Visit to the apprentice workshop of a packaging plant's automation team. They want a small two-wheel rover that follows a taped lane by camera. Apprentices will practise vision code on it before they touch the plant's transport vehicles. The team will build about ten a year itself, as a cheap training aid.

The lane is taped on flat tables in a dry, heated room, 150 mm between the tapes. The rover must cruise at 0.07 m/s and hold that speed round bends of 300 mm centreline radius. It must see both tapes on a straight and at least one in a bend. If the lane program hangs, it must halt within a second.

Their lane program runs on a Raspberry Pi 4 B at ten pictures a second, so that computer is fixed: 85 x 56 mm, four 2.7 mm holes on 58 x 49 mm. So is the supply, a USB power bank that they stock: 125 x 64 x 15 mm, about 205 g, 3.7 V and 10 Ah inside, 5 V and 3 A out, with two USB-A sockets in one short end. One charge must last 3.5 hours at a draw of 9 W. The bank must come off without tools. People press it home by hand, so allow for 50 N down on its middle.

Apprentices will add sensors of their own, and must be able to connect them without soldering.

Each rover is stored whole in a box 200 x 150 x 140 mm inside. They want it under 800 g, so that a drop from the table does little harm.

The builders are automation technicians, good at wiring and soldering. They have one desktop filament printer with a 200 mm square bed, and no machine tools beyond a hand drill. There is no money for moulds.

## Design

**What has to fit between the tyres**

The box and the lane set the outline. I take tyres 64 mm in diameter and 26 wide at a track of 105, which makes the rover 131 wide in a 150 lane. The tyres then leave 79 mm between them, enough for a chassis 70 wide. Bank and computer end to end need 125 + 85 = 210 mm, more than the box. Side by side they would fit above the tyres, but the heavy bank would sit 28 off the centreline and load one wheel more than the other. I stack them.

From the bottom up: a chassis 150 x 70 with its top 51 above the floor; the control electronics on and under it; a narrow deck for the computer; a tray for the bank. The bank's top comes out at 119. With the bank on top, it lifts off once its two plugs are drawn.

The decks stand on three posts, two at the nose and one at the tail. Four posts would twist a printed deck that isn't flat; three always seat. Each post is four stock brass M3 standoffs, 10 long. The middle deck is clamped between the second and third.

The two wheels need a third support. A swivelling castor kicks the nose sideways when it reverses, and a camera loop would have to correct that. I use a 16 mm ball caster, 100 ahead of the axle.

**Turning slowly and evenly**

At 0.07 m/s a wheel of 32 radius turns at 0.07 / 0.032 = 2.2 rad/s, or 125 deg/s. In the 300 bend the outer wheel needs 125 x 352.5 / 300 = 147 deg/s. I design for 150.

Small DC gearmotors are cheap, but two of them never run alike at 21 rpm, so the camera loop would have to correct them all the time, or they would need encoders. A 28BYJ-48 geared stepper counts for itself: 2,048 steps a turn, or 0.1 mm of travel a step.

At the full 800 g, with 3 % rolling resistance and a 0.3 s ramp, the push is 0.24 + 0.19 = 0.43 N. That is 0.007 N m a wheel, and I allow 0.002 more for the shaft's bearings.

On plain 5 V I expect this motor's torque to be gone by about 88 deg/s, because the current can't build up in time. Each driver board therefore has a step-up converter that acts like 14 V behind 90 ohms a winding. With the winding's own 50 ohms the current is still 14 / 140 = 0.1 A, but it rises 2.8 times as fast. I estimate 0.019 N m at the cruise and 0.015 at 150 deg/s, against the 0.009 needed. This has to be tried on a motor.

The motor's own bush and tail seat are the wheel's only bearings, so the tyre must sit close. The motor ears rest on bosses that stand 2 out from the side walls. The tyre's middle is then 14.5 from the motor's face, with 1.5 left between ear and tyre.

The rim sold with this tyre has a 5.4 x 3.6 bore, which no shim keeps true on a 5 x 3 shaft. I print a rim instead, with a set screw in a trapped nut. The key goes in through a hole that the tyre covers, so the tyre goes on last and has to come off before the wheel can.

**Who makes the steps**

At 150 deg/s a motor takes 853 steps a second, one every 1.2 ms. The computer's operating system can pause for longer than that, and steps would be lost. An Arduino Nano Every makes the steps, and releases the windings after 0.6 s without a command.

It plugs into a carrier board that brings every pin out to a screw terminal, so new sensors need no soldering. The two driver boards hang under the chassis. All three are FR4, bought etched and drilled, and soldered by the builders; the driver boards' chips aren't drawn. Their input sockets are of a different series from the motor sockets, so the input plug can't put 15 V on the microcontroller.

**Seeing both tapes**

The lens sits 92 above the floor on a bracket that reaches past the nose, and looks 60 degrees down. Its axis meets the floor after 92 / cos 30 = 106 mm. A standard camera module, 62 degrees across, would see 2 x 106 x tan 31 = 127 mm there, less than the lane. A 100-degree module sees 253, and 175 at the near edge under the nose.

**Printing and strength**

At ten a year no tool pays, and the longest piece is 150, so the decks, brackets and mounts are all printed. PLA softens at about 60 C, too near to warm motors and a bare processor; PETG softens only near 80. Flat faces go on the bed, and the posts' bosses and the camera pillar stand upright; the tray's recess then needs support.

The 50 N on the bank divides into 25 N on the tail post and 12.6 on each nose post. The tail post stands 23 behind the axle, so it bends the chassis by 25 x 23 = 0.57 N m. Over the motors' openings only 6 of the walls' depth is left, but with the top plate that makes about 100 mm³, so the stress is 6 MPa. The tray, only 1.8 thick under the pads, bends by 25 x 34.5 = 0.86 N m on about 90 mm³, or 10 MPa. Printed PETG bears about 40. A cross wall ties the deep motor cheeks together, and two webs run from it to the tail post.

On the floor, the bank's middle is 46.5 ahead of the axle. The caster takes 23 N of the press and each wheel 13 N. With 2 N of weight and bearings about 7 apart, the motor's bush sees 15 x 21 / 7 = 45 N and the tail seat 30 N. Behind its gear the shaft is only 2.4 thick, and the tail's 30 N act 4.4 further in. That gives 132 N mm on 1.36 mm³, or 97 MPa in brass, which makes this the hardest-worked spot. Soft brass yields near 125, and the shoulder adds a notch.

**Leads**

One bank socket feeds the computer with 1.2 A, the other feeds both drivers with 0.6 A. Pulling the second plug stops the wheels and leaves the computer running. The motors keep their stock leads, with the spare length coiled and tied to the cross wall. Signal wires drop through a slot ahead of the carrier.

**Building it**

Lower standoffs go on first, then the motors from outside, then the carrier mount, drivers and their plugs. The caster follows on its bridge, then the carrier board. The deck goes on with computer and camera already fitted, followed by the upper standoffs, tray and bank. Rims and tyres come last.

**Check against the brief**

- Box: met, 171 x 131 x 119 in 200 x 150 x 140.
- Computer and bank: met, with bosses on 58 x 49, and 1.2 + 0.6 = 1.8 A drawn of 3 A.
- Mass under 800 g: about 700 by adding up the pieces; to be weighed, and tried in a drop from the table.
- 0.07 m/s, also in 300 bends: to be tested, as it rests on the estimated torque curve.
- Both tapes on a straight: met when centred, with 12 mm in view beyond each tape's inner edge at the near end of the picture, and 51 in its middle. That covers 9.5 off centre, where a tyre reaches the tape.
- One tape in a bend: met. At the near edge the outer tape lies 56 from the centreline and the view reaches 88; the inner one, at 108, is lost.
- Ten pictures a second: to be tested. The processor has no heat sink and slows itself at 80 C; I expect 0.09 s a picture then; above 0.1 it needs a heat sink.
- Halt within a second: 0.6 s, or 42 mm of travel; to be tested with the firmware. There is no stop button, only the plug.
- 3.5 hours at 9 W: 37 Wh x 0.85 / 9 W = 3.5 h, with nothing to spare on a guessed 85 %; to be tested. If their bank falls short, they must be asked for a larger one.
- 50 N on the bank: the printed pieces carry it, but the motors' shafts and bearings are to be tested; if they give, the wheels need bearings of their own. A push on the bank's tail end, 16 behind the axle, tips the rover; that stays open until it has a skid under the tail.
- Bank off without tools: met, with hook-and-loop pads.
- Sensors without soldering: met, but tray and deck must come off to reach the terminals.
- 200 mm bed: met, at 150 for the longest piece.
- Cheap: not costed; to be priced before release. Apart from the three circuit boards, the bought parts are stock items.

design.py (build123d, millimetres) builds the pieces and their assembly, and ends with product, the parts list, where each made piece names the folder of its shop programs. Its other words: bodies: what moves as one, the first standing still; joins: how the copies of a body hold; joints: a tree, each at 0 in the pose drawn; couples: gears, screws, belts and cables; rolls: how it runs on the floor; cables: drawn only; order: each copy with the way it comes from, and how far; show: about six seconds of the product at work; slack: loose by nature, but captive; along: threaded on before the wire is fixed; in_place: wound, tied or threaded where it sits; yearly: how many are made in a year; spec: the ratings, loads, sizes and flows of such a product; drives: what moves each axis; unit: two parts of one bought reducer or screw. Part 1 of 2:

FILE: design.py
"""Lane-following rover: three printed decks on brass posts, two geared steppers and a ball caster."""
from math import acos, atan2, cos, degrees, radians, sin, tan

from build123d import *


# Places on the frame count from the middle of the chassis' nose, on its top face: x forward, y to the left.
NOSE, TOP = 121, 51  # the nose, ahead of the axle and above the floor
WALL = 3
M3_CLEAR = 3.4
PILOT_3, PILOT_29, PILOT_22 = 2.6, 2.3, 1.8  # for tapping screws of 3, 2.9 and 2.2
NUT_AF, NUT_H, LOCK_NUT_H, NUT_PLAY = 5.5, 2.4, 4, 0.15
SUNK_HEAD_D = 6.72  # ISO 10642, M3
GRIP = 0.04  # by so much a plug or pin is wider than its socket

# Wheels
WHEEL_R, WHEEL_W = 32, 26
TRACK = 105  # the tyres stand clear of the side walls
CARCASS_R, BEAD_R, BEAD_Z, CROWN_IN_R = 31, 23.7, 9.6, 29
TREAD_PITCHES = 24
SHOULDER_BLOCK = [(-2.7, 6.7), (2.7, 6.7), (2.7, 12.6), (-2.7, 12.6)]  # round the tyre, across it
CHEVRON_BLOCK = [(-3.9, 0.9), (0.7, 0.9), (3.9, 5), (-0.7, 5)]
RIM_FACE, LIP_R, WELL_R, WELL_WALL, LEDGE_Z = 11.8, 22, 19.5, 1.7, 6.8
SPOKES, SPOKE_ANGLE, SPOKE_FACE, SPOKE_T, SPOKE_TIP, VALLEY_R = 5, 16.5, 8.5, 2, 6, 11
DISH_R, DISH_FLOOR_R = 9.3, 5.4
HUB_R, HUB_CORE_R, HUB_PLAY, HUB_LEAD, RIB_T, RIB_Z = 5, 1, 0.2, 0.5, 1.4, 1.5
SET_SCREW_L, HUB_NUT_X, HUB_LUG_X, HUB_LUG_TOP, KEY_HOLE = 6, 6.6, 9.4, -2.4, 4.2  # the M3 set screw and its nut
BEAD_STRETCH = 0.5  # the free beads are so much smaller in radius than the rim

# Stepper, 28BYJ-48
CAN_D, CAN_L, SHAFT_OFFSET = 28, 19, 8
EAR_PITCH, EAR_W, EAR_T, EAR_HOLE = 35, 7, 1, 4.2
SHAFT_D, SHAFT_AF, SHAFT_L, FLAT_L = 5, 3, 10, 6
COVER_W, COVER_REACH, COVER_L = 14.6, 17, 12
MOTOR_DIP = 10  # the lead cover dips, so that the upper ear's screw finds wall
CAN_WALL, GEAR_PLATE_Z, GEAR_T, GEAR_STEP, ROTOR_R, POLE_R = 0.5, -7, 1.2, 1.4, 4.7, 5
TAIL_D, TAIL_SEAT_H, BUSH_PLAY = 1.8, 1, 0.06  # the shaft's second bearing, in the gear plate
STAGES = [(0.35, 24, 8), (0.3, 27, 9), (0.3, 22, 11), (0.25, 32, 9)]  # module, wheel, pinion, from the shaft to the rotor: 64 to 1
STAGE_HEADINGS = (60, 5)  # the way from each arbor to the next; the last two close the chain at the rotor

# Chassis
LENGTH, WIDTH = 150, 70
SIDE_DEPTH, END_DEPTH, CHEEK_DEPTH, CHEEK_FOOT = 17.5, 13, 30.5, 19.5
MOTOR_CHEEK_X = -96
MOTOR_CHEEK = [(-125.5, -42), (-112, -42), (-110, -40), (-110, -31.5)]
MOTOR_PAD_X, MOTOR_PAD_L, MOTOR_PLAY, MOTOR_LEAD = -119, 28, 0.25, 0.7
EAR_BOSS_D, EAR_BOSS_L, EAR_BOSS_OUT = 6, 9.6, 2  # they stand out, to bring the motors' bearings near the tyres
CROSS_WALL_X, CROSS_WALL_DEPTH = (-131.5, -128.5), 36  # ties the motor cheeks together
WEB_Y, WEB_T, WEB_TIP_X, WEB_DEPTH = 5, 2.4, -148, 20  # two webs carry the tail post from it
MOTOR_WINDOW_Z, MOTOR_WINDOW = -10.5, [(0, 0), (-10, 0), (-10, -6), (-2.5, -6), (-2.5, -2.5)]
TRUSS_TOP, TRUSS_H, TRUSS_PITCH, TRUSS_X = -5, 7.7, 14.6, -71.9
CHEEK_WINDOW_W, CHEEK_WINDOW_SIDE = 22.5, 6.4
SLOT_X, SLOT_Y = (-108.3, -31.3), (19.8, 30.3)
CROSS_SLOT_X, CROSS_SLOT = -69.8, (6.7, 30)
NOSE_WINDOW = [(-26.5, 15), (-6, 15), (-26.5, 30)]
TAIL_WINDOW = [(-144.3, 12.2), (-115, 30), (-144.3, 30)]
GUSSET_Y = 23
POSTS = [(-6, -29.25), (-6, 29.25), (-144, 0)]
NUT_TRAP_D = 10
LUG_AT, LUG_SIZE, LUG_BAR, TIE_W, TIE_T, LEAD_D = (-121, -12), (9, 3, 13), 3, 2.5, 1, 3  # holds the motors' supply lead
HANK_R, HANK_TURNS, BUNDLE_D = 13, 4, 2.8  # the spare length of the steppers' leads, coiled and tied to the cross wall
BRACKET_HOLES = [(-19.8, 0), (-12.1, -5.7), (-12.1, 5.7)]

# Caster and its bridge
CASTER_X, CASTER_PITCH, CASTER_R, BALL_D = -21, 38, 12.8, 16
FLANGE_R, FLANGE_EAR_R, FLANGE_T = 15.8, 5, 1.2
BED_BALL_D, BED_RINGS = 2, [(20, 6), (40, 12), (60, 16)]  # degrees from the top, count
BRIDGE_W, BRIDGE_L, BRIDGE_T, BRIDGE_END_W, BRIDGE_H = 22, 63.6, 2, 17, 10
BRIDGE_HOLE_X, BRIDGE_HOLE_Z, BRIDGE_SLOT = 5.75, 6, (8, 3.6)
BRIDGE_PAD, BRIDGE_LEAD = 1, 0.5  # its ends are so much thicker, for the nuts' traps
TONGUE_W, TONGUE_T, TONGUE_H, TONGUE_PLAY = 3, 1.2, 5, 0.2  # they slide up blind grooves in the cheeks
BRIDGE_RIB = [(0, 0), (0, 2.2), (-0.6, 2.2), (-2, 1.2), (-2, 0)]
BALL_DROP = TOP - CHEEK_DEPTH - BALL_D / 2

# Standoffs, M3
STANDOFF_L, STANDOFF_AF = 10, 8
THREAD_D, THREAD_P, STUD_L, TAP_DEPTH, LEAD_IN = 3, 0.5, 6, 7, 0.4
SEAT_D = 9.6  # the recesses in the tray's bosses that take the standoffs' ends

# Middle deck, computer cradle and camera bracket
DECK_Z = 2 * STANDOFF_L
DECK_WINDOW_X, DECK_WINDOW_W, DECK_EAR_R, DECK_CORNER_R = (-132.5, -42), 22, 5, 4
DECK_OUTLINE = [(-7.3, 18.4), (0, 25.7), (0, 35), (-10, 35), (-27.5, 17.5), (-136.7, 17.5), (-149.5, 4.7)]  # its left half
DECK_TOP = DECK_Z + WALL
PILLAR_X, PILLAR_W, PILLAR_TOP = (-14.7, DECK_OUTLINE[0][0]), 24.4, 35.6
PILLAR_RIB_W, PILLAR_PILOT_L = 7, 10.4
CRADLE_X, CRADLE_W, CRADLE_BOSS_D, CRADLE_H = (-119, -27.5), 32, 6.4, 6.4
CRADLE_EAR_TIP, CRADLE_EAR_ROOT = 2.7, 8  # half widths
CRADLE_SCREWS, CRADLE_WINDOW_X = [(-114.5, -11.5), (-114.5, 11.5), (-36, 0)], (-100, -44)
CARD_GAP_W, CARD_GAP_END = 14, -106  # a fingertip's room under the memory card
BEND_X, BRACKET_BACK, CAMERA_TILT = -7, 16.5, 30
CAMERA_L, CAMERA_W, CAMERA_T, LENS_X = 24, 25, 1, 14.5
BRACKET_HEAD_D = 6  # the foot's screws are sunk, as the data plug passes over them
LENS_WINDOW_X, LENS_WINDOW, M2_CLEAR = 11.2, (16, 9.4), 2.2
CAMERA_HOLES = [(x, y) for x in (2, LENS_X) for y in (-10.5, 10.5)]  # Raspberry Pi camera, 21 x 12.5

# Tray and power bank
TRAY_Z, TRAY_T, TRAY_R, TRAY_BOSS_D, TRAY_BOSS_H = 50, 5, 5, 11.4, 9.6
RECESS_L, RECESS_W, RECESS_DEPTH = 133, 68, 2
TRAY_RIB_W, TRAY_RIB_H = 8, 2.6  # from the tail post to each nose post
BANK_X, BANK_L, BANK_W, BANK_H, BANK_R, BANK_BAND = -74.5, 125, 64, 15, 6, 0.2
BANK_WALL, BANK_PORT_Y, BANK_PORT_Z, BANK_BOARD_TOP, BANK_BOARD_L = 1.2, 15, 8.35, 5.5, 18
CELL_X, CELL_L, CELL_W, CELL_T = 9, 103, 55, 6.2
PAD, PAD_PITCH, PAD_PROUD, LEAD_NOTCH = (25, 50, 1.6), 70, 0.4, (23, 5.5)

# Computer, Raspberry Pi 4 B, from the corner by its power socket
PI_X, PI_L, PI_W, PI_T = -112, 85, 56, 1.5
PI_HOLES = [(x, y) for x in (3.5, 61.5) for y in (3.5, 52.5)]
PI_POWER_X, PI_VIDEO_X, PI_AUDIO_X, PI_USB_Y, PI_NETWORK_Y = 11.2, (26, 39.5), 54, (9, 27), 45.75
PI_DISPLAY, PI_CAMERA, RIBBON_SOCKET_H = (4, 28), (46.5, 11.5), 4.6
PI_PROCESSOR, PI_RADIO, PI_HEADER = (29.25, 32.5), (12, 42.5), (32.5, 52.5)
PI_CHIPS = [((45, 32.5), (10.5, 15, 1)), ((59, 24), (8, 8, 0.9)), ((58.5, 38), (6, 6, 0.9)), ((9.5, 10.5), (5, 5, 0.9)), ((66.5, 33), (4, 7, 2.5))]
PI_MOUTH_X, PI_MOUTH_Y = 87.4, -1.3
USB_A, USB_A_DEPTH, USB_LEVELS = (12, 4.5), 9, (3.8, 12.4)  # the plug of USB type A
USB_C, USB_C_DEPTH, USB_C_H = (8.3, 2.4), 6.2, 3.2  # the plug of USB type C
USB_MICRO, USB_MICRO_DEPTH, MICRO_BARE, USB_MICRO_H = (6.85, 1.8), 3.5, 1.9, 2.6  # the plug of USB Micro-B
A_TONGUE, A_TONGUE_Z, C_TONGUE = (11, 1.8), 0.9, (6.7, 0.7)  # in the sockets
A_GRIP, C_GRIP, MICRO_GRIP = (16, 8), (12.3, 6.5), (10.6, 7)  # the plugs' mouldings, wide and thick
PLUG_OUT, PLUG_NECK, BANK_PLUG_OUT, BANK_LEAD_X = 7, 10, 8, -4.5  # low angled plugs
PI_TAIL = 2  # the sockets' soldered pins stand so far under the board

# Carrier board and microcontroller, Arduino Nano Every
BOARD_T, PITCH, PIN, BOARD_HOLE = 1.6, 2.54, 0.64, 3.2
CARRIER_AT, CARRIER_SIZE, CARRIER_Z, CARRIER_HOLE_Y, CARRIER_HOLE = (-93, 1.7), (40, 54), 5, 22.2, 2.7
MOUNT_T, MOUNT_RIB, MOUNT_SPINE, MOUNT_BOSS_D = 2.4, 3.5, (5, 3), 6
MOUNT_RING_D, MOUNT_HEAD_Z = 9, 2  # the sunk heads stay 1.1 under the terminals' pins
MOUNT_POST_D, MOUNT_POSTS = 3, [(-10.4, -17.8), (10.4, -13)]  # the right pair; they take the screwdriver's push
WAYS, TERMINAL_PITCH, TERMINAL_X, TERMINAL_W, TERMINAL_H, ENTRY_Z = 15, 3.5, 13.2, 6.5, 8.6, 2.6
SPARE_X = 18.2  # a row of spare holes beside each terminal strip
SOCKET_X, SOCKET_H = 7.62, 7  # low stock sockets
TERMINAL_TAIL, SOCKET_TAIL = 3.5, 3
NANO_L, NANO_W, NANO_MOUTH = 43.2, 17.8, 22.9
NANO_SPACER, NANO_PIN, NANO_TAIL = 2.5, 6, 3  # its headers as sold: the pins end 0.9 under the deck

# Stepper drivers, in the board's own coordinates; they hang with their parts downward
DRIVERS_X, DRIVER_WINDOW = (-91.3, -48.3), (24, 20.4)
DRIVER_SIZE = (38, 32)
DRIVER_HOLES = [(-15, 12.2), (15, -12.2)]
MOTOR_SOCKET, INPUT_SOCKET = (0, 0), (14.3, 0)
MOTOR_SOCKET_TURN = 270  # for the 28BYJ-48's keyed plug: ways 1 to 4 blue, pink, yellow and orange, way 5 the red common lead
POWER_SOCKETS = [(2, 11.5), (11, 11.5)]
XH_PITCH, XH_H, XH_PLUG_TOP, XH_TAIL = 2.5, 7, 9.8, 3.4  # JST XH
PH_PITCH, PH_H, PH_FLOOR, PH_PLUG_TOP, PH_TAIL = 2, 6, 1.2, 8, 3.4  # JST PH for the inputs, so that their plug can't go onto the motor's 15 V

ON_BASE = (Align.CENTER, Align.CENTER, Align.MIN)
HANGING = (Align.CENTER, Align.CENTER, Align.MAX)
SIDES = (-1, 1)
DRIVER_SCREWS = [(x + u, -v) for x in DRIVERS_X for u, v in DRIVER_HOLES]
CARRIER_SCREWS = [(CARRIER_AT[0], CARRIER_AT[1] + s * CARRIER_HOLE_Y) for s in SIDES]
PI_SCREWS = [(PI_X + x, y - PI_W / 2) for x, y in PI_HOLES]
MOTOR_FACE = WIDTH / 2 + EAR_BOSS_OUT + EAR_T  # the lead cover clears the tyre
SHAFT_END = MOTOR_FACE + SHAFT_L - TRACK / 2  # from the wheel's middle
SET_SCREW_Z = SHAFT_END - FLAT_L / 2
HANK_TOP = HANK_TURNS * BUNDLE_D - CROSS_WALL_DEPTH
BRIDGE_NUT_Y = BRIDGE_L / 2 - WALL - BRIDGE_PAD + NUT_H
LEAD_Z = -WALL - LUG_SIZE[2] - LEAD_D / 2
POST_TOP = DECK_TOP + 2 * STANDOFF_L


def block(x, y, z, mode=Mode.ADD):
    """A box between two x, two y and two z."""
    with Locations((sum(x) / 2, sum(y) / 2, sum(z) / 2)):
        Box(abs(x[1] - x[0]), abs(y[1] - y[0]), abs(z[1] - z[0]), mode=mode)


def both(half):
    return (-half, half)


def row(count, pitch):
    return [(k - (count - 1) / 2) * pitch for k in range(count)]


def mirrored(points):
    """A left half outline, closed by its right half."""
    return points + [(x, -y) for x, y in reversed(points)]


# ---------------------------------------------------------------- printed frame


def make_chassis():
    half = WIDTH / 2
    cheek_rear = -SIDE_DEPTH - CHEEK_FOOT
    with BuildPart() as chassis:
        with BuildSketch(Plane.XZ):
            Polygon((0, 0), (-LENGTH, 0), (-LENGTH, -SIDE_DEPTH), *MOTOR_CHEEK, (MOTOR_CHEEK_X, -SIDE_DEPTH), (cheek_rear - END_DEPTH, -SIDE_DEPTH),
                    (cheek_rear, -CHEEK_DEPTH), (-SIDE_DEPTH, -CHEEK_DEPTH), (0, -END_DEPTH), align=None)
        extrude(amount=half, both=True)
        # the channel, with thicker walls at the motors, and gussets at both ends
        with BuildSketch(Plane.XY.offset(-WALL)):
            with Locations((-LENGTH / 2, 0)):
                Rectangle(LENGTH - 2 * WALL, WIDTH - 2 * WALL)
            with Locations(*[(MOTOR_PAD_X, s * half) for s in SIDES]):
                Rectangle(MOTOR_PAD_L, 2 * (half - SLOT_Y[1]), mode=Mode.SUBTRACT)
        extrude(amount=-TOP, mode=Mode.SUBTRACT)
        knee = -WALL - (half - WALL - GUSSET_Y)
        with BuildSketch(Plane.YZ.offset(-WALL), Plane.YZ.offset(-LENGTH)):
            Polygon((GUSSET_Y, -WALL), (-GUSSET_Y, -WALL), (WALL - half, knee), (WALL - half, -CHEEK_DEPTH), (half - WALL, -CHEEK_DEPTH), (half - WALL, knee), align=None)
        extrude(amount=WALL, mode=Mode.SUBTRACT)
        # truss, cheek window and bridge holes, through both walls
        with BuildSketch(Plane.XZ):
            with Locations(*[(TRUSS_X + s * TRUSS_PITCH, TRUSS_TOP) for s in SIDES]):
                Polygon((-TRUSS_H, 0), (0, -TRUSS_H), (TRUSS_H, 0), align=None)
            with Locations((TRUSS_X, TRUSS_TOP)):
                Polygon((0, 0), (-TRUSS_H, -TRUSS_H), (TRUSS_H, -TRUSS_H), align=None)
            with Locations((CASTER_X, TRUSS_TOP)):
                w, upright = CHEEK_WINDOW_W / 2, CHEEK_WINDOW_SIDE
                Polygon((-w, 0), (-w, -upright), (0, -upright - w), (w, -upright), (w, 0), align=None)
            with Locations(*[(CASTER_X + s * BRIDGE_HOLE_X, BRIDGE_HOLE_Z - CHEEK_DEPTH) for s in SIDES]):
                Circle(M3_CLEAR / 2)
            with Locations((MOTOR_CHEEK_X, MOTOR_WINDOW_Z)):
                Polygon(*MOTOR_WINDOW, align=None)
        extrude(amount=half, both=True, mode=Mode.SUBTRACT)
        # seats for the 28BYJ-48 steppers
        can_centre = Location((-NOSE, WHEEL_R - TOP), -MOTOR_DIP) * Pos(SHAFT_OFFSET, 0)
        with BuildSketch(Plane.XZ):
            with Locations(can_centre):
                Circle(CAN_D / 2 + MOTOR_PLAY)
                Rectangle(COVER_REACH + 2 * MOTOR_PLAY, COVER_W + 2 * MOTOR_PLAY, align=(Align.MIN, Align.CENTER))
        extrude(amount=half, both=True, mode=Mode.SUBTRACT)
        with Locations(*[Pos(can_centre.position.X, s * half, can_centre.position.Y) * Rot(-90 * s, 0, 0) for s in SIDES]):
            Cone(CAN_D / 2, CAN_D / 2 + MOTOR_LEAD, MOTOR_LEAD, align=HANGING, mode=Mode.SUBTRACT)
        # windows in the top
        with BuildSketch():
            with Locations((sum(SLOT_X) / 2, sum(SLOT_Y) / 2)):
                Rectangle(SLOT_X[1] - SLOT_X[0], SLOT_Y[1] - SLOT_Y[0])
            Polygon(*NOSE_WINDOW, align=None)
            Polygon(*TAIL_WINDOW, align=None)
            mirror(about=Plane.XZ)
            with Locations((CROSS_SLOT_X, 0)):
                Rectangle(*CROSS_SLOT)
            with Locations(*[(x, 0) for x in DRIVERS_X]):
                Rectangle(*DRIVER_WINDOW)
        extrude(amount=-WALL, mode=Mode.SUBTRACT)
        with Locations(*DRIVER_SCREWS, *POSTS, *BRACKET_HOLES):
            Hole(M3_CLEAR / 2, WALL)
        # bosses for the motors' screws
        for d, mode in ((EAR_BOSS_D, Mode.ADD), (PILOT_29, Mode.SUBTRACT)):
            with BuildSketch(Plane.XZ.offset(half + EAR_BOSS_OUT), Plane.XZ.offset(EAR_BOSS_L - half - EAR_BOSS_OUT)):
                with Locations(*[can_centre * Pos(0, s * EAR_PITCH / 2) for s in SIDES]):
                    Circle(d / 2)
            extrude(amount=-EAR_BOSS_L, mode=mode)
        # the cross wall, with a hole for the supply lead and a slot for a tie, and the tail post's webs
        block(CROSS_WALL_X, both(half - WALL), (-CROSS_WALL_DEPTH, -WALL))
        with BuildSketch(Plane.YZ.offset(CROSS_WALL_X[0])):
            with Locations((LUG_AT[1], LEAD_Z)):
                Circle(LEAD_D)
            with Locations((0, HANK_TOP)):
                Rectangle(TIE_W + 1, TIE_T + 1, align=(Align.CENTER, Align.MIN))
        extrude(amount=WALL, mode=Mode.SUBTRACT)
        with BuildSketch(*[Plane.XZ.offset(y) for y in both(WEB_Y)]):
            Polygon((WEB_TIP_X, -WALL), (WEB_TIP_X, -WALL - NUT_H), (CROSS_WALL_X[0], -WEB_DEPTH), (CROSS_WALL_X[0], -WALL), align=None)
        extrude(amount=WEB_T / 2, both=True)
        # blind grooves with flared mouths, which guide and stop the caster bridge
        with BuildSketch(Plane.XZ):
            with Locations((CASTER_X, -CHEEK_DEPTH)):
                w, h = TONGUE_W / 2 + TONGUE_PLAY, TONGUE_H + TONGUE_PLAY / 2
                Polygon((-w - BRIDGE_LEAD, 0), (w + BRIDGE_LEAD, 0), (w, BRIDGE_LEAD), (w, h), (-w, h), (-w, BRIDGE_LEAD), align=None)
        extrude(amount=BRIDGE_L / 2 + TONGUE_T + TONGUE_PLAY, both=True, mode=Mode.SUBTRACT)
        # traps that hold the posts' nuts against turning
        with Locations(*[(x, y, -WALL) for x, y in POSTS]):
            Cylinder(NUT_TRAP_D / 2, NUT_H, align=HANGING)
        with BuildSketch(Plane.XY.offset(-WALL)):
            with Locations(*POSTS):
                RegularPolygon(NUT_AF / 2 + NUT_PLAY, 6, major_radius=False)
        extrude(amount=-2 * NUT_H - 0.6, mode=Mode.SUBTRACT)
        # the lug for the cable tie
        with Locations((*LUG_AT, -WALL)):
            Box(*LUG_SIZE, align=HANGING)
        with Locations((*LUG_AT, LUG_BAR - WALL - LUG_SIZE[2])):
            Box(TIE_W + 1, LUG_SIZE[1], TIE_T + 1, align=ON_BASE, mode=Mode.SUBTRACT)
    return chassis.part


def make_caster_bridge():
    edge, end_t, half = BRIDGE_END_W / 2, WALL + BRIDGE_PAD, BRIDGE_L / 2
    holes = [(x, BRIDGE_HOLE_Z) for x in both(BRIDGE_HOLE_X)]
    with BuildPart() as bridge:
        Box(BRIDGE_W, BRIDGE_L, BRIDGE_T, align=ON_BASE)
        with BuildSketch(Plane.XZ):
            with Locations((edge, BRIDGE_T)):
                Polygon(*BRIDGE_RIB, align=None)
            mirror(about=Plane.YZ)
        extrude(amount=half, both=True)
        with Locations(*[(0, s * (half - end_t / 2)) for s in SIDES]):
            Box(BRIDGE_END_W, end_t, BRIDGE_H, align=ON_BASE)
        chamfer([e for e in bridge.edges().group_by(Axis.Z)[-1] if abs(e.center().Y) > half - 0.1], BRIDGE_LEAD)
        # the tongues
        with BuildSketch(Plane.YZ):
            Polygon((half, 0), (half + TONGUE_T, 0), (half + TONGUE_T, TONGUE_H - BRIDGE_LEAD), (half + TONGUE_T - BRIDGE_LEAD, TONGUE_H), (half, TONGUE_H), align=None)
            mirror(about=Plane.YZ)
        extrude(amount=TONGUE_W / 2, both=True)
        # traps that carry the lock nuts and take their torque, and their way in past the ribs
        way = NUT_H + LOCK_NUT_H + 0.5
        with BuildSketch(Plane.XZ.offset(BRIDGE_NUT_Y - way), Plane.XZ.offset(-BRIDGE_NUT_Y)):
            with Locations(*holes):
                RegularPolygon(NUT_AF / 2 + NUT_PLAY, 6, major_radius=False)
        extrude(amount=way, mode=Mode.SUBTRACT)
        with BuildSketch(Plane.XZ):
            with Locations(*holes):
                Circle(M3_CLEAR / 2)
        extrude(amount=half, both=True, mode=Mode.SUBTRACT)
        with BuildSketch():
            with Locations(*[(0, s * CASTER_PITCH / 2) for s in SIDES]):
                SlotOverall(*BRIDGE_SLOT, rotation=90)
        extrude(amount=BRIDGE_T, mode=Mode.SUBTRACT)
    return bridge.part


def make_middle_deck():
    corners = lambda plan, *picks: [v for v in plan.vertices() if any((Vector(v.X, abs(v.Y)) - DECK_OUTLINE[k]).length < 0.01 for k in picks)]
    with BuildPart() as deck:
        with BuildSketch() as plan:
            Polygon(*mirrored(DECK_OUTLINE), align=None)
            fillet(corners(plan, 2), DECK_EAR_R)
            fillet(corners(plan, 1, 3, 5, 6), DECK_CORNER_R)
            with Locations((sum(DECK_WINDOW_X) / 2, 0)):
                Rectangle(DECK_WINDOW_X[1] - DECK_WINDOW_X[0], DECK_WINDOW_W, mode=Mode.SUBTRACT)
            with Locations(*CRADLE_SCREWS[:2]):
                Circle(CRADLE_SCREWS[1][1] - CARD_GAP_W / 2)  # lugs for the cradle's rear screws
        extrude(amount=WALL)
        pillar_z = (WALL, PILLAR_TOP - DECK_Z)
        block(PILLAR_X, both(PILLAR_W / 2), pillar_z)
        block((BEND_X - BRACKET_BACK, PILLAR_X[0]), both(PILLAR_RIB_W / 2), pillar_z)  # a rib for the third screw
        with Locations(*[(x, y, pillar_z[1]) for x, y in BRACKET_HOLES[1:]]):
            Cylinder(PILLAR_RIB_W / 2, pillar_z[1] - WALL, align=HANGING)  # wall behind the other two
        with Locations(*[(x, y, pillar_z[1]) for x, y in BRACKET_HOLES]):
            Hole(PILOT_3 / 2, PILLAR_PILOT_L)
        with Locations(*POSTS, *CRADLE_SCREWS):
            Hole(M3_CLEAR / 2, WALL)
    return deck.part


def make_computer_cradle():
    half, r = CRADLE_W / 2, CRADLE_BOSS_D / 2
    with BuildPart() as cradle:
        with BuildSketch():
            with Locations((sum(CRADLE_X) / 2, 0)):
                Rectangle(CRADLE_X[1] - CRADLE_X[0], CRADLE_W)
            for x, y in PI_SCREWS:
                with Locations(Location((x, y), 0 if y < 0 else 180)):
                    reach = abs(y) - half
                    Polygon((-CRADLE_EAR_TIP, -1.2), (CRADLE_EAR_TIP, -1.2), (CRADLE_EAR_ROOT, reach), (-CRADLE_EAR_ROOT, reach), align=None)
        extrude(amount=WALL)
        block(CRADLE_WINDOW_X, both(DECK_WINDOW_W / 2), (0, WALL), Mode.SUBTRACT)  # air for the computer's underside
        block((CRADLE_X[0], CARD_GAP_END), both(CARD_GAP_W / 2), (0, WALL), Mode.SUBTRACT)
        with Locations(*PI_SCREWS):
            Cylinder(r, CRADLE_H, align=ON_BASE)
            Hole(PILOT_22 / 2, CRADLE_H)
        with Locations(*[(x, y, WALL) for x, y in CRADLE_SCREWS]):
            CounterSinkHole(M3_CLEAR / 2, SUNK_HEAD_D / 2, WALL, 90)  # flush heads, 1.4 under the computer's pins
    return cradle.part


def make_carrier_mount():
    rings = DRIVER_SCREWS[:2]
    posts = [[(CARRIER_AT[0] + s * x, s * y) for x, y in MOUNT_POSTS] for s in (1, -1)]
    with BuildPart() as mount:
        with BuildSketch():
            SlotCenterPoint((DRIVERS_X[0], 0), rings[0], MOUNT_RIB)
            with Locations(*rings):
                Circle(MOUNT_RING_D / 2)
        extrude(amount=MOUNT_T)
        for ring, pair in zip(rings, posts):  # a web from each ring to its posts
            with BuildSketch():
                Polygon(ring, *pair, align=None)
                offset(amount=MOUNT_POST_D / 2 + 0.5)
            extrude(amount=MOUNT_T)
        with Locations(*posts[0], *posts[1]):
            Cylinder(MOUNT_POST_D / 2, CARRIER_Z, align=ON_BASE)
        with Locations(CARRIER_AT):
            Box(MOUNT_SPINE[0], 2 * CARRIER_HOLE_Y, MOUNT_SPINE[1], align=ON_BASE)
        with Locations(*CARRIER_SCREWS):
            Cylinder(MOUNT_BOSS_D / 2, CARRIER_Z, align=ON_BASE)
            Hole(PILOT_22 / 2, CARRIER_Z)
        with Locations(*[(x, y, MOUNT_HEAD_Z) for x, y in rings]):
            CounterSinkHole(M3_CLEAR / 2, SUNK_HEAD_D / 2, MOUNT_T, 90)
    return mount.part


def make_camera_bracket():
    tilt = radians(CAMERA_TILT)
    tip = (CAMERA_L * cos(tilt), CAMERA_L * sin(tilt))
    with BuildPart() as bracket:
        with BuildSketch(Plane.XZ):
            Polygon((-BRACKET_BACK, 0), (-BRACKET_BACK, -WALL), (WALL * tan(tilt / 2), -WALL),
                    (tip[0] + WALL * sin(tilt), tip[1] - WALL * cos(tilt)), tip, (0, 0), align=None)
        extrude(amount=CAMERA_W / 2, both=True)
        with Locations(*[(x - BEND_X, y) for x, y in BRACKET_HOLES]):
            CounterSinkHole(M3_CLEAR / 2, BRACKET_HEAD_D / 2, WALL, 90)
        with BuildSketch(Plane.XY.rotated((0, -CAMERA_TILT, 0))):
            with Locations((LENS_WINDOW_X, 0)):
                Rectangle(*LENS_WINDOW)  # for the lens and its flex
            with Locations(*CAMERA_HOLES):
                Circle(M2_CLEAR / 2)
        extrude(amount=-WALL, mode=Mode.SUBTRACT)
    return bracket.part


def make_battery_tray():
    floor = TRAY_T - RECESS_DEPTH
    with BuildPart() as tray:
        with BuildSketch():
            with Locations((-LENGTH / 2, 0)):
                RectangleRounded(LENGTH, WIDTH, TRAY_R)
            with Locations(*[(-LENGTH, s * BANK_PORT_Y) for s in SIDES]):
                SlotOverall(*LEAD_NOTCH, mode=Mode.SUBTRACT)  # notches for the bank's leads
        extrude(amount=TRAY_T)
        with BuildSketch(Plane.XY.offset(TRAY_T)):
            with Locations((BANK_X, 0)):
                Rectangle(RECESS_L, RECESS_W)
        extrude(amount=-RECESS_DEPTH, taper=45, mode=Mode.SUBTRACT)
        with Locations(*[(BANK_X + x, 0, floor) for x in row(2, PAD_PITCH)]):
            Box(PAD[0] + 1, PAD[1] + 1, PAD[2] - PAD_PROUD, align=HANGING, mode=Mode.SUBTRACT)
        with BuildSketch():
            for post in POSTS[:2]:
                SlotCenterPoint((Vector(post) + Vector(POSTS[2])) / 2, post, TRAY_RIB_W)
        extrude(amount=-TRAY_RIB_H)
        with Locations(*POSTS):
            Cylinder(TRAY_BOSS_D / 2, TRAY_BOSS_H, align=HANGING)
            Hole(M3_CLEAR / 2, TRAY_BOSS_H)
        with Locations(*[(x, y, POST_TOP - TRAY_Z) for x, y in POSTS]):
            Cylinder(SEAT_D / 2, WALL, align=HANGING, mode=Mode.SUBTRACT)
    return tray.part


def make_standoff():
    r = THREAD_D / 2
    with BuildPart() as standoff:
        with BuildSketch():
            RegularPolygon(STANDOFF_AF / 2, 6, major_radius=False)
        extrude(amount=STANDOFF_L)
        Cylinder(r, STUD_L, align=HANGING)
        chamfer(standoff.edges().sort_by(Axis.Z)[0], LEAD_IN)
        with Locations((0, 0, STANDOFF_L)):
            CounterSinkHole(r, r + 0.2, TAP_DEPTH, 90)
    return standoff.part


# ---------------------------------------------------------------- wheels: z along the axle, outward


def make_rim():
    back, well = SPOKE_FACE - SPOKE_T, WELL_R + WELL_WALL
    hump = [(BEAD_R, BEAD_Z), (BEAD_R + 0.6, BEAD_Z - 0.6), (BEAD_R + 0.6, BEAD_Z - 1), (BEAD_R, BEAD_Z - 1.6)]
    with BuildPart() as rim:
        with BuildSketch(Plane.XZ):
            Polygon((LIP_R, RIM_FACE), (LIP_R, LEDGE_Z), (WELL_R + 0.5, LEDGE_Z), (WELL_R, LEDGE_Z - 0.8), (WELL_R, -4), (LIP_R, -7), (LIP_R, -RIM_FACE), (BEAD_R, -RIM_FACE),
                    *[(r, -z) for r, z in hump], (BEAD_R, -6.2), (well, -3.2), (well, 2.8), (BEAD_R, 5.3), *reversed(hump), (BEAD_R, RIM_FACE), align=None)
        revolve(axis=Axis.Z)
        # the star of spokes
        with BuildSketch(Plane.XY.offset(back)) as star:
            corners = [(LIP_R + 0.6, -SPOKE_TIP), (LIP_R + 0.6, SPOKE_TIP), (VALLEY_R, 180 / SPOKES)]
            Polygon(*[Vector(r, 0).rotate(Axis.Z, a + 360 * k / SPOKES) for k in range(SPOKES) for r, a in corners], align=None)
            fillet([v for v in star.vertices() if Vector(v.X, v.Y).length < WELL_R], 4)
        extrude(amount=SPOKE_T)
        # hub, and a rib behind each spoke
        with BuildSketch(Plane.XZ):
            Polygon((0, back), (0, -RIM_FACE), (HUB_R, -RIM_FACE), (HUB_R, back + HUB_R - DISH_R - 1), (DISH_R + 1, back), align=None)
        revolve(axis=Axis.Z)
        block((0, HUB_LUG_X), both(HUB_R), (-RIM_FACE, HUB_LUG_TOP))
        with BuildSketch(*[Plane.XZ.rotated((0, 0, 360 * k / SPOKES)) for k in range(SPOKES)]):
            Polygon((HUB_R - 0.5, back), (HUB_R - 0.5, RIB_Z), (WELL_R + 0.5, RIB_Z), (WELL_R + 0.5, back), align=None)
        extrude(amount=RIB_T / 2, both=True)
        with BuildSketch(Plane.XZ):
            with BuildLine():
                Polyline((DISH_R, SPOKE_FACE), (0, SPOKE_FACE), (0, back + 0.3), (DISH_FLOOR_R, back + 0.3), (DISH_FLOOR_R, back))
                TangentArc((DISH_FLOOR_R, back), (DISH_R, SPOKE_FACE), tangent=(1, 0))
            make_face()
        revolve(axis=Axis.Z, mode=Mode.SUBTRACT)
        # bore for the 28BYJ-48's shaft, which ends on its floor; the set screw presses it onto the far flat
        r, far, near, step = (SHAFT_D + HUB_PLAY) / 2, -SHAFT_AF / 2, SHAFT_AF / 2 + HUB_PLAY, SHAFT_END - FLAT_L + HUB_PLAY
        with BuildSketch(Plane.XZ):
            Polygon((0, -RIM_FACE), (r + HUB_LEAD, -RIM_FACE), (r, HUB_LEAD - RIM_FACE), (r, SHAFT_END), (HUB_CORE_R, SHAFT_END),
                    (HUB_CORE_R, RIB_Z + HUB_CORE_R), (0, RIB_Z + 2 * HUB_CORE_R), align=None)
        revolve(axis=Axis.Z, mode=Mode.SUBTRACT)
        with BuildSketch(Plane.XZ):
            for s, flat in zip(SIDES, (far, near)):
                Polygon((flat + s * HUB_LEAD, step), (s * (r + 0.2), step), (s * (r + 0.2), SHAFT_END), (flat, SHAFT_END), (flat, step + HUB_LEAD), align=None)
        extrude(amount=r, both=True)
        # the nut's slot, the screw's hole, and the key's way through the barrel, which the tyre covers
        with BuildSketch(Plane.YZ.offset(HUB_NUT_X)):
            with Locations((0, SET_SCREW_Z)):
                RegularPolygon(NUT_AF / 2 + NUT_PLAY, 6, major_radius=False, rotation=90)
                Rectangle(NUT_AF + 2 * NUT_PLAY, RIM_FACE, align=(Align.CENTER, Align.MAX))
        extrude(amount=-NUT_H - HUB_PLAY, mode=Mode.SUBTRACT)
        for d, start in ((M3_CLEAR, 0), (KEY_HOLE, HUB_LUG_X)):
            with BuildSketch(Plane.YZ.offset(start)):
                with Locations((0, SET_SCREW_Z)):
                    Circle(d / 2)
            extrude(amount=WHEEL_R, mode=Mode.SUBTRACT)
    return rim.part


def make_tyre():
    side, bead = WHEEL_W / 2, BEAD_R - BEAD_STRETCH
    with BuildPart() as tread:
        for outline in (SHOULDER_BLOCK, CHEVRON_BLOCK):
            with BuildSketch(Plane.YZ.offset(CARCASS_R - 0.3)):
                Polygon(*outline, align=None)
            extrude(amount=1.5, taper=25)
        Cylinder(WHEEL_R, WHEEL_W, rotation=(0, 0, 180), mode=Mode.INTERSECT)
        mirror(about=Plane.XY)
    with BuildPart() as tyre:
        with BuildSketch(Plane.XZ):
            Polygon(*mirrored([(CARCASS_R, side - 0.2), (CARCASS_R - 0.5, side), (BEAD_R + 1, side), (BEAD_R, RIM_FACE), (bead, RIM_FACE - BEAD_STRETCH), (bead, BEAD_Z),
                               (CROWN_IN_R, BEAD_Z)]), align=None)
        revolve(axis=Axis.Z)
        with PolarLocations(0, TREAD_PITCHES):
            add(tread.part)
    return tyre.part


def make_tyre_liner():
    with BuildPart() as liner:
        Cylinder(CROWN_IN_R, 16)
        Hole(BEAD_R)
    return liner.part


# ---------------------------------------------------------------- stepper: its shaft along z from the front face


def arbors():
    """Where the output shaft, the three compound gears and the rotor turn."""
    spans = [module * (wheel + pinion) / 2 for module, wheel, pinion in STAGES]
    places, rotor = [Vector()], Vector(SHAFT_OFFSET, 0)
    for span, heading in zip(spans, STAGE_HEADINGS):
        places.append(places[-1] + Vector(span, 0).rotate(Axis.Z, heading))
    gap = rotor - places[-1]
    swing = degrees(acos((spans[2] ** 2 + gap.length**2 - spans[3] ** 2) / (2 * spans[2] * gap.length)))
    return places + [places[-1] + (gap.normalized() * spans[2]).rotate(Axis.Z, swing), rotor]


def stage_top(stage):
    return -EAR_T - 0.1 - stage * GEAR_STEP


def teeth(module, count):  # stub teeth with flanks of two straights
    """The outline of a spur gear, a tooth on +x."""
    pitch_r, base_r = module * count / 2, module * count / 2 * cos(radians(20))
    involute = lambda r: tan(a := acos(min(base_r / r, 1))) - a
    flank = [(r, 75 / count + degrees(involute(pitch_r) - involute(r))) for r in (pitch_r - 1.1 * module, pitch_r, pitch_r + 0.8 * module)]
    tooth = [(r, -a) for r, a in flank] + flank[::-1]
    return [Vector(r, 0).rotate(Axis.Z, a + 360 * k / count) for k in range(count) for r, a in tooth]


def make_stepper():
    inner = CAN_D / 2 - CAN_WALL
    with BuildPart() as case:
        with Locations((SHAFT_OFFSET, 0)):
            Cylinder(CAN_D / 2, CAN_L, align=HANGING)
        fillet(case.edges().sort_by(Axis.Z)[0], 0.6)
        with BuildSketch():
            with Locations((SHAFT_OFFSET, 0)):
                SlotCenterToCenter(EAR_PITCH, EAR_W, rotation=90)
                with GridLocations(0, EAR_PITCH, 1, 2):
                    Circle(EAR_HOLE / 2, mode=Mode.SUBTRACT)
        extrude(amount=-EAR_T)
        Cylinder(4.5, 1.5, align=ON_BASE)
        Hole((SHAFT_D + BUSH_PLAY) / 2, 2)
        # gear room, gear plate with the seat of the shaft's tail, arbor pins and the rotor's post
        with Locations((SHAFT_OFFSET, 0, -EAR_T)):
            Cylinder(inner, CAN_L - EAR_T - CAN_WALL, align=HANGING, mode=Mode.SUBTRACT)
        with Locations((SHAFT_OFFSET, 0, GEAR_PLATE_Z)):
            Cylinder(inner, CAN_WALL, align=HANGING)
            Hole(1.8, CAN_WALL)
        with Locations((0, 0, GEAR_PLATE_Z)):
            Cylinder(TAIL_D, TAIL_SEAT_H, align=ON_BASE)
            Hole((TAIL_D + BUSH_PLAY) / 2, TAIL_SEAT_H)
        with Locations(*[(p.X, p.Y, GEAR_PLATE_Z) for p in arbors()[1:4]]):
            Cylinder(0.4, -GEAR_PLATE_Z - EAR_T, align=ON_BASE)
        with Locations((SHAFT_OFFSET, 0, -CAN_L)):
            Cylinder(0.4, CAN_L + stage_top(3), align=ON_BASE)
    return case.part


def make_stepper_coils():  # two centre-tapped windings on their pole plates
    low, high = CAN_WALL - CAN_L, GEAR_PLATE_Z - CAN_WALL
    with BuildPart() as coils:
        with BuildSketch(Plane.XZ):
            with Locations((POLE_R, (low + high) / 2)):
                Rectangle(CAN_D / 2 - CAN_WALL - POLE_R, 1, align=(Align.MIN, Align.CENTER))
                Rectangle(6.5, high - low, align=(Align.MIN, Align.CENTER))
        revolve(axis=Axis.Z)
    return coils.part


def make_stepper_rotor():  # ring magnet and pinion
    module, _, pinion = STAGES[3]
    with BuildPart() as rotor:
        with BuildSketch(Plane.XY.offset(stage_top(3))):
            Polygon(*teeth(module, pinion), align=None)
        extrude(amount=-3)
        with Locations((0, 0, CAN_WALL - CAN_L + 0.1)):
            Cylinder(ROTOR_R, 10.6, align=ON_BASE)
        Hole(0.43, CAN_L)
    return rotor.part


def compound_gear(stage):
    """The wheel of one stage, under the pinion of the stage nearer the shaft."""
    (module, wheel, _), (pinion_module, _, pinion) = STAGES[stage], STAGES[stage - 1]
    with BuildPart() as gear:
        with BuildSketch(Plane.XY.offset(stage_top(stage))):
            Polygon(*teeth(module, wheel), align=None)
        extrude(amount=-GEAR_T)
        with BuildSketch(Plane.XY.offset(stage_top(stage))):
            Polygon(*teeth(pinion_module, pinion), align=None)
        extrude(amount=GEAR_STEP)
        with Locations((0, 0, GEAR_PLATE_Z + 0.1)):
            Cylinder(0.65, stage_top(0) - GEAR_PLATE_Z - 0.1, align=ON_BASE)
        Hole(0.43, CAN_L)
    return gear.part


def make_stepper_third_gear():
    return compound_gear(1)


def make_stepper_second_gear():
    return compound_gear(2)


def make_stepper_first_gear():
    return compound_gear(3)


def make_stepper_shaft():
    module, wheel, _ = STAGES[0]
    with BuildPart() as shaft:
        with Locations((0, 0, stage_top(0))):
            Cylinder(SHAFT_D / 2, SHAFT_L - stage_top(0), align=ON_BASE)
        chamfer(shaft.edges().sort_by(Axis.Z)[-1], 0.4)
        for s in SIDES:
            block((s * SHAFT_AF / 2, s * SHAFT_D), both(SHAFT_D), (SHAFT_L - FLAT_L, SHAFT_L), Mode.SUBTRACT)
        with BuildSketch(Plane.XY.offset(stage_top(0))):
            Polygon(*teeth(module, wheel), align=None)
        extrude(amount=-GEAR_T)
        Cylinder(1.2, -GEAR_PLATE_Z - TAIL_SEAT_H - 0.1, align=HANGING)
        Cylinder(TAIL_D / 2, CAN_WALL - GEAR_PLATE_Z - 0.1, align=HANGING)
    return shaft.part


def make_stepper_lead_cover():
    with BuildPart() as cover:
        block((SHAFT_OFFSET, SHAFT_OFFSET + COVER_REACH), both(COVER_W / 2), (-COVER_L, -EAR_T - 0.2))
        fillet(cover.edges().filter_by(Axis.Z).group_by(Axis.X)[-1], 0.6)
        with Locations((SHAFT_OFFSET, 0)):
            Hole(CAN_D / 2, CAN_L)
    return cover.part


# ---------------------------------------------------------------- ball caster: z = 0 on its flange


def make_caster():
    with BuildPart() as caster:
        with BuildSketch():
            sine = (FLANGE_R - FLANGE_EAR_R) / (CASTER_PITCH / 2)
            touch = Vector((1 - sine**2) ** 0.5, sine)
            waist, ear = touch * FLANGE_R, touch * FLANGE_EAR_R + Vector(0, CASTER_PITCH / 2)
            Polygon(*mirrored([(waist.X, waist.Y), (ear.X, ear.Y), (-ear.X, ear.Y), (-waist.X, waist.Y)]), align=None)
            Circle(FLANGE_R)
            with GridLocations(0, CASTER_PITCH, 1, 2):
                Circle(FLANGE_EAR_R)
                Circle(1.8, mode=Mode.SUBTRACT)
        extrude(amount=-FLANGE_T)
        with BuildSketch(Plane.XZ):
            with BuildLine():
                Polyline((CASTER_R, -10), (CASTER_R, 0), (0, 0), (0, -16.3), (7.6, -16.3), (10.5, -14.8))
                TangentArc((CASTER_R, -10), (10.5, -14.8), tangent=(0, -1))
            make_face()
        revolve(axis=Axis.Z)
        # the crimped lid's band under the flange, the ring round the housing, and the seam on top
        with BuildSketch(Plane.XZ):
            with Locations((CASTER_R, -FLANGE_T)):
                Rectangle(1.2, 1, align=(Align.CENTER, Align.MAX))
        revolve(axis=Axis.Z)
        with BuildSketch(Plane.XZ):
            with Locations((CASTER_R, -10)):
                Rectangle(0.4, 0.3)
        revolve(axis=Axis.Z, mode=Mode.SUBTRACT)
        with BuildSketch():
            Circle(CASTER_R + 0.4)
            Circle(CASTER_R, mode=Mode.SUBTRACT)
        extrude(amount=-0.4, mode=Mode.SUBTRACT)
        with Locations((0, 0, -BALL_DROP)):
            Sphere(BALL_D / 2 + 0.05, mode=Mode.SUBTRACT)
            Sphere(BALL_D / 2 + BED_BALL_D, arc_size1=0, mode=Mode.SUBTRACT, align=ON_BASE)  # the cup
    return caster.part


def make_caster_ball_bed():  # the small balls in the cup
    r = (BALL_D + BED_BALL_D) / 2
    with BuildPart() as bed:
        for angle, count in BED_RINGS:
            with Locations((0, 0, r * cos(radians(angle)))):
                with PolarLocations(r * sin(radians(angle)), count):
                    Sphere(BED_BALL_D / 2 - 0.02)
    return bed.part


def make_caster_ball():
    with BuildPart() as ball:
        Sphere(BALL_D / 2)
    return ball.part


# ---------------------------------------------------------------- carrier board, and what stands on it


def make_carrier_board():
    with BuildPart() as board:
        with BuildSketch():
            Rectangle(*CARRIER_SIZE)
            with GridLocations(0, 2 * CARRIER_HOLE_Y, 1, 2):
                Circle(CARRIER_HOLE / 2, mode=Mode.SUBTRACT)
            for x, pitch, drill in ((SOCKET_X, PITCH, 1), (TERMINAL_X, TERMINAL_PITCH, 1.2), (SPARE_X, TERMINAL_PITCH, 1)):
                with GridLocations(2 * x, pitch, 2, WAYS):
                    Circle(drill / 2, mode=Mode.SUBTRACT)
        extrude(amount=BOARD_T)
    return board.part


def make_terminal_strip():
    """Five three-way blocks, dovetailed together; the wires enter from +x."""
    half, length = TERMINAL_W / 2, WAYS * TERMINAL_PITCH
    ways = row(WAYS, TERMINAL_PITCH)
    with BuildPart() as strip:
        with BuildSketch(Plane.XZ):
            Polygon((-half, 0), (half, 0), (half, 4.6), (half - 1, TERMINAL_H), (1 - half, TERMINAL_H), (-half, 4.6), align=None)
        extrude(amount=length / 2, both=True)
        with Locations(*[(0, y, TERMINAL_H) for y in ways]):
            Hole(1.4, 1.6)
        with Locations(*[(half, y, ENTRY_Z) for y in ways]):
            Box(3, 2.3, 3.2, mode=Mode.SUBTRACT)
        with Locations(*[(0, y, 0) for y in ways]):
            Cylinder(0.5, TERMINAL_TAIL, align=HANGING)
        with Locations(*[(0, y, TERMINAL_H) for y in row(4, 3 * TERMINAL_PITCH)]):
            Box(TERMINAL_W, 0.2, 4, align=HANGING, mode=Mode.SUBTRACT)
        for s in SIDES:
            block((-half + 0.3, -half + 1.2), (s * length / 2, s * (length / 2 + 0.5)), (0, 4.4))
            block((1, 1.7), (s * length / 2, s * (length / 2 - 0.3)), (4.6, TERMINAL_H), Mode.SUBTRACT)
    return strip.part


def make_terminal_clamps():
    """The screws and wire cages of one strip."""
    ways = row(WAYS, TERMINAL_PITCH)
    with BuildPart() as clamps:
        with Locations(*[(0, y, TERMINAL_H - 1.6) for y in ways]):
            Cylinder(1.25, 1.1, align=ON_BASE)
        with Locations(*[(0, y, TERMINAL_H - 0.5) for y in ways]):
            Box(3, 0.5, 1, rotation=(0, 0, 30), mode=Mode.SUBTRACT)
        with Locations(*[(TERMINAL_W / 2 - 1, y, ENTRY_Z) for y in ways]):
            Box(1, 2.1, 3.2)
            Cylinder(0.75, 1, rotation=(0, 90, 0), mode=Mode.SUBTRACT)
    return clamps.part


def make_pin_socket():
    with BuildPart() as socket:
        Box(PITCH, WAYS * PITCH, SOCKET_H, align=ON_BASE)
        with GridLocations(0, PITCH, 1, WAYS):
            Cylinder(0.4, SOCKET_TAIL, align=HANGING)
        with Locations(*[(0, y, SOCKET_H) for y in row(WAYS, PITCH)]):
            Box(PIN, PIN, 6.5, align=HANGING, mode=Mode.SUBTRACT)
    return socket.part


def make_microcontroller():
    with BuildPart() as nano:
        Box(NANO_W, NANO_L, BOARD_T, align=ON_BASE)
        with GridLocations(2 * SOCKET_X, 16 * PITCH, 2, 2):
            Hole(0.8)
        with GridLocations(2 * SOCKET_X, PITCH, 2, WAYS):
            Hole(0.5)
    return nano.part


def make_microcontroller_header():
    with BuildPart() as header:
        Box(PITCH, WAYS * PITCH, NANO_SPACER, align=ON_BASE)
        with GridLocations(0, PITCH, 1, WAYS):
            Box(PIN + GRIP, PIN + GRIP, NANO_PIN, align=HANGING)
            Box(PIN, PIN, NANO_SPACER + NANO_TAIL, align=ON_BASE)
    return header.part


def make_microcontroller_chips():
    with BuildPart() as chips:
        for y, size in ((-12, (7, 7, 1.2)), (-1, (4, 3, 1.8)), (7, (5, 3, 1.6)), (13, (4, 4, 0.9))):
            with Locations((0, y)):
                Box(*size, align=ON_BASE)
    return chips.part


def make_micro_usb_socket():
    """Its mouth lies on y = 0 and faces -y."""
    with BuildPart() as socket:
        block(both(3.75), (0, 5.6), (0, USB_MICRO_H))
        with Locations((0, 0, USB_MICRO_H / 2)):
            Box(USB_MICRO[0], 2 * USB_MICRO_DEPTH, USB_MICRO[1], mode=Mode.SUBTRACT)
    return socket.part


def make_usb_c_socket():
    """Its mouth lies on y = 0 and faces -y."""
    with BuildPart() as socket:
        with BuildSketch(Plane.XZ):
            with Locations((0, USB_C_H / 2)):
                SlotOverall(9, USB_C_H)
        extrude(amount=-7.3)
        with Locations((0, 2.4), (0, 6.4)):
            Box(9.2, 1.2, USB_C_H / 2 + 0.2, align=ON_BASE)
        with BuildSketch(Plane.XZ):
            with Locations((0, USB_C_H / 2)):
                SlotOverall(*USB_C)
        extrude(amount=-USB_C_DEPTH, mode=Mode.SUBTRACT)
        with Locations((0, USB_C_DEPTH, USB_C_H / 2)):
            Box(C_TONGUE[0], USB_C_DEPTH - 1, C_TONGUE[1], align=(Align.CENTER, Align.MAX, Align.CENTER))
        with Locations(*[(x, 5.6, USB_C_H) for x in both(2)]):
            Box(1.2, 1.6, 0.4, mode=Mode.SUBTRACT)
    return socket.part

# ---------------------------------------------------------------- stepper drivers


def make_driver_board():
    with BuildPart() as board:
        with BuildSketch():
            Rectangle(*DRIVER_SIZE)
            with Locations(*DRIVER_HOLES):
                Circle(BOARD_HOLE / 2, mode=Mode.SUBTRACT)
            for centre, pitch, drill in ((MOTOR_SOCKET, XH_PITCH, 0.95), (INPUT_SOCKET, PH_PITCH, 0.75)):
                with Locations(centre):
                    with GridLocations(0, pitch, 1, 5):
                        Circle(drill / 2, mode=Mode.SUBTRACT)
            with Locations(*POWER_SOCKETS):
                with GridLocations(XH_PITCH, 0, 2, 1):
                    Circle(0.5, mode=Mode.SUBTRACT)
        extrude(amount=BOARD_T)
    return board.part


def xh_socket(ways):
    """JST XH, its pins along x; two slots key the plug."""
    half = (ways - 1) * XH_PITCH / 2
    with BuildPart() as socket:
        block(both(half + 2.45), (-3.4, 2.35), (0, XH_H))
        block(both(half + 1.6), (-2.55, 1.55), (2, XH_H), Mode.SUBTRACT)
        with Locations(*[(s * half, 2, 2) for s in SIDES]):
            Box(1, 1, XH_H, align=ON_BASE, mode=Mode.SUBTRACT)
        with GridLocations(XH_PITCH, 0, ways, 1):
            Cylinder(0.4, XH_TAIL, align=HANGING)
    return socket.part


def xh_plug(ways):
    half = (ways - 1) * XH_PITCH / 2
    with BuildPart() as plug:
        block(both(half + 1.6 + GRIP / 2), (-2.55 - GRIP / 2, 1.55 + GRIP / 2), (2, XH_PLUG_TOP))
        block(both(half + 2.4), (-2.55, 1.55), (XH_PLUG_TOP - 1, XH_PLUG_TOP))
        with Locations(*[(s * half, 1.85, 2.5) for s in SIDES]):
            Box(0.8, 0.6, 5, align=ON_BASE)
    return plug.part


def make_five_way_socket():
    return xh_socket(5)


def make_two_way_socket():
    return xh_socket(2)


def make_five_way_plug():
    return xh_plug(5)


def make_two_way_plug():
    return xh_plug(2)


def make_input_socket():
    """JST PH, its five pins along x; a window in one wall keys the plug."""
    half = 2 * PH_PITCH
    with BuildPart() as socket:
        block(both(half + 1.95), (-2.8, 1.7), (0, PH_H))
        block(both(half + 1.45), (-2.3, 1.2), (PH_FLOOR, PH_H), Mode.SUBTRACT)
        block(both(half - 0.5), (0, 2), (PH_FLOOR, PH_H), Mode.SUBTRACT)
        with GridLocations(PH_PITCH, 0, 5, 1):
            Cylinder(0.3, PH_TAIL, align=HANGING)
    return socket.part


def make_input_plug():
    half = 2 * PH_PITCH
    with BuildPart() as plug:
        block(both(half + 1.45 + GRIP / 2), (-2.3 - GRIP / 2, 1.2 + GRIP / 2), (PH_FLOOR, PH_PLUG_TOP))
        block(both(half + 1.9), (-2.8, 1.2), (PH_PLUG_TOP - 1, PH_PLUG_TOP))
        with Locations(*[(s * (half - 1), 1.4, 2) for s in SIDES]):
            Box(0.8, 0.6, 5, align=ON_BASE)
    return plug.part


# ---------------------------------------------------------------- computer: z = 0 on its board's top


def make_computer():
    with BuildPart() as board:
        with BuildSketch():
            RectangleRounded(PI_L, PI_W, 3, align=(Align.MIN, Align.MIN))
            with Locations(*PI_HOLES):
                Circle(1.35, mode=Mode.SUBTRACT)
            with Locations((11.5, 20)):
                with GridLocations(PITCH, 0, 3, 1):
                    Circle(0.5, mode=Mode.SUBTRACT)
        extrude(amount=-PI_T)
        # the pins of the header and of the USB and network sockets
        for centre, grid in [(PI_HEADER, (PITCH, PITCH, 20, 2)), *[((PI_MOUTH_X - 13, y), (2.6, 2.3, 2, 4)) for y in (*PI_USB_Y, PI_NETWORK_Y)]]:
            with Locations((*centre, -PI_T)):
                with GridLocations(*grid):
                    Box(PIN, PIN, PI_TAIL, align=HANGING)
    return board.part


def make_computer_chips():
    with BuildPart() as chips:
        for centre, size in PI_CHIPS:
            with Locations(centre):
                Box(*size, align=ON_BASE)
    return chips.part


def make_processor():
    with BuildPart() as processor:
        Box(15, 15, 1, align=ON_BASE)
        with BuildSketch(Plane.XY.offset(1)):
            RectangleRounded(13, 13, 1.5)
        extrude(amount=1.2, taper=30)
    return processor.part


def make_radio_shield():
    with BuildPart() as shield:
        Box(10.5, 13, 1.6, align=ON_BASE)
    return shield.part


def make_pin_header():
    with BuildPart() as header:
        Box(20 * PITCH, 2 * PITCH, 2.5, align=ON_BASE)
        with GridLocations(PITCH, PITCH, 20, 2):
            Box(PIN, PIN, 8.5, align=ON_BASE)
    return header.part


def make_video_socket():
    """Micro HDMI; its mouth lies on y = 0 and faces -y."""
    shell = [(2.2, 0), (3.25, 1.1), (3.25, 3), (-3.25, 3), (-3.25, 1.1), (-2.2, 0)]
    with BuildPart() as socket:
        with BuildSketch(Plane.XZ):
            Polygon(*shell, align=None)
        extrude(amount=-7.5)
        with Locations((0, 4.5)):
            with GridLocations(6.1, 3.4, 2, 2):
                Box(0.4, 0.9, 1.5, align=ON_BASE)
        with BuildSketch(Plane.XZ):
            Polygon(*shell, align=None)
            offset(amount=-0.3, kind=Kind.INTERSECTION)
            with Locations((0, 1.7)):
                Rectangle(4.4, 0.6, mode=Mode.SUBTRACT)
        extrude(amount=-5.5, mode=Mode.SUBTRACT)
        with Locations(*[(s * 1.5, 2.6, 3) for s in SIDES]):
            Box(1.2, 3, 0.8, mode=Mode.SUBTRACT)
        with BuildSketch(Plane.XZ):  # the flared lips
            with Locations((0, 3.15)):
                Rectangle(4.4, 0.4)
            with Locations(*[(s * 3.4, 2.1) for s in SIDES]):
                Rectangle(0.4, 1.2)
        extrude(amount=-0.6)
    return socket.part


def make_audio_jack():
    with BuildPart() as jack:
        block(both(3.5), (0, 12.3), (0, 6))
        with BuildSketch(Plane.XZ):
            with Locations((0, 3)):
                Circle(2.95)
        extrude(amount=2.5)
        with BuildSketch(Plane.XZ.offset(2.5)):
            with Locations((0, 3)):
                Circle(1.8)
        extrude(amount=-12, mode=Mode.SUBTRACT)
        with Locations(*[(s * 2.2, 9, 6) for s in SIDES]):
            Box(1.2, 4, 1.2, mode=Mode.SUBTRACT)
    return jack.part


def make_audio_clip():
    with BuildPart() as clip:
        block(both(3.75), (0.4, 3.4), (0, 6.25))
        with BuildSketch(Plane.XY.offset(6)):
            Polygon((2.4, 3.4), (0.8, 8), (-0.8, 8), (-2.4, 3.4), align=None)
        extrude(amount=0.25)
        block(both(3.5), (0, 4), (0, 6), Mode.SUBTRACT)
        block(both(4), (1.1, 2.7), (2.4, 4.4), Mode.SUBTRACT)
    return clip.part


def make_ribbon_socket():
    with BuildPart() as socket:
        Box(2.6, 20.6, RIBBON_SOCKET_H, align=ON_BASE)
        with GridLocations(0, 21, 1, 2):
            Box(3.4, 1.2, RIBBON_SOCKET_H, align=ON_BASE)
        block(both(0.7), both(9.5), (1, RIBBON_SOCKET_H), Mode.SUBTRACT)
    return socket.part


def make_ribbon_latch():
    with BuildPart() as latch:
        with BuildSketch():
            Rectangle(2.6, 20)
            with GridLocations(0, 20, 1, 2):
                Rectangle(3.8, 2.4)
        extrude(amount=1)
        Box(1.4 + GRIP, 19 + GRIP, 3, align=HANGING)
        Box(0.5, 16.4, 6, mode=Mode.SUBTRACT)
    return latch.part


def make_usb_stack():
    """Two USB-A sockets; their mouths lie on x = 0 and face +x."""
    with BuildPart() as stack:
        block((-17, 0), both(6.6), (0, 15.6))
        block((-0.3, 0), both(7.2), (1, 15))
        block((-17, -15), both(6.85), (0.5, 15.2))
        with Locations(*[(0, 0, z) for z in USB_LEVELS]):
            Box(2 * USB_A_DEPTH, *USB_A, mode=Mode.SUBTRACT)
        with Locations(*[(-USB_A_DEPTH, 0, z + A_TONGUE_Z) for z in USB_LEVELS]):
            Box(USB_A_DEPTH - 0.5, *A_TONGUE, align=(Align.MIN, Align.CENTER, Align.CENTER))
        with Locations(*[(x, s * 6.6, 0) for s in SIDES for x in (-11, -8.5)]):
            Box(0.6, 0.6, 3, mode=Mode.SUBTRACT)
        with Locations(*[(-5.5, s * 6.6, z) for s in SIDES for z in USB_LEVELS]):
            Box(3, 0.6, 2, mode=Mode.SUBTRACT)
        with Locations(*[(-3.5, s * 6.6, 8) for s in SIDES]):
            Box(3, 0.6, 2.8, mode=Mode.SUBTRACT)
    return stack.part


def make_network_socket():
    with BuildPart() as socket:
        block((-21.3, 0), both(8), (0, 13.5))
        block((-14, 0), both(5.9), (4.5, 11.5), Mode.SUBTRACT)
        block((-14, 0), both(3), (1.8, 4.5), Mode.SUBTRACT)
    return socket.part


def make_card_socket():
    with BuildPart() as socket:
        block((1.8, 13.3), both(6), (-1.4, 0))
        block((1.8, 12.5), both(5.5), (-1.1, -0.3), Mode.SUBTRACT)
    return socket.part


def make_memory_card():  # microSD
    with BuildPart() as card:
        block((-2.5, 12.5), both(5.5 + GRIP / 2), (-1.1 - GRIP / 2, -0.3 + GRIP / 2))
    return card.part


# ---------------------------------------------------------------- camera: z = 0 on the bracket, the lens below


def make_camera():
    with BuildPart() as board:
        block((0, CAMERA_L), both(CAMERA_W / 2), (0, CAMERA_T))
        with Locations(*CAMERA_HOLES):
            Hole(M2_CLEAR / 2)
    return board.part


def make_camera_lens():
    with BuildPart() as lens:
        with Locations((LENS_X, 0)):
            Box(8.5, 8.5, 3.2, align=HANGING)
            Cylinder(3.7, 5.6, align=HANGING)
        with Locations((LENS_X, 0, -5.6)):
            Hole(2.4, 0.3)
        block((4, LENS_X), both(3.8), (-1.4, 0))
    return lens.part
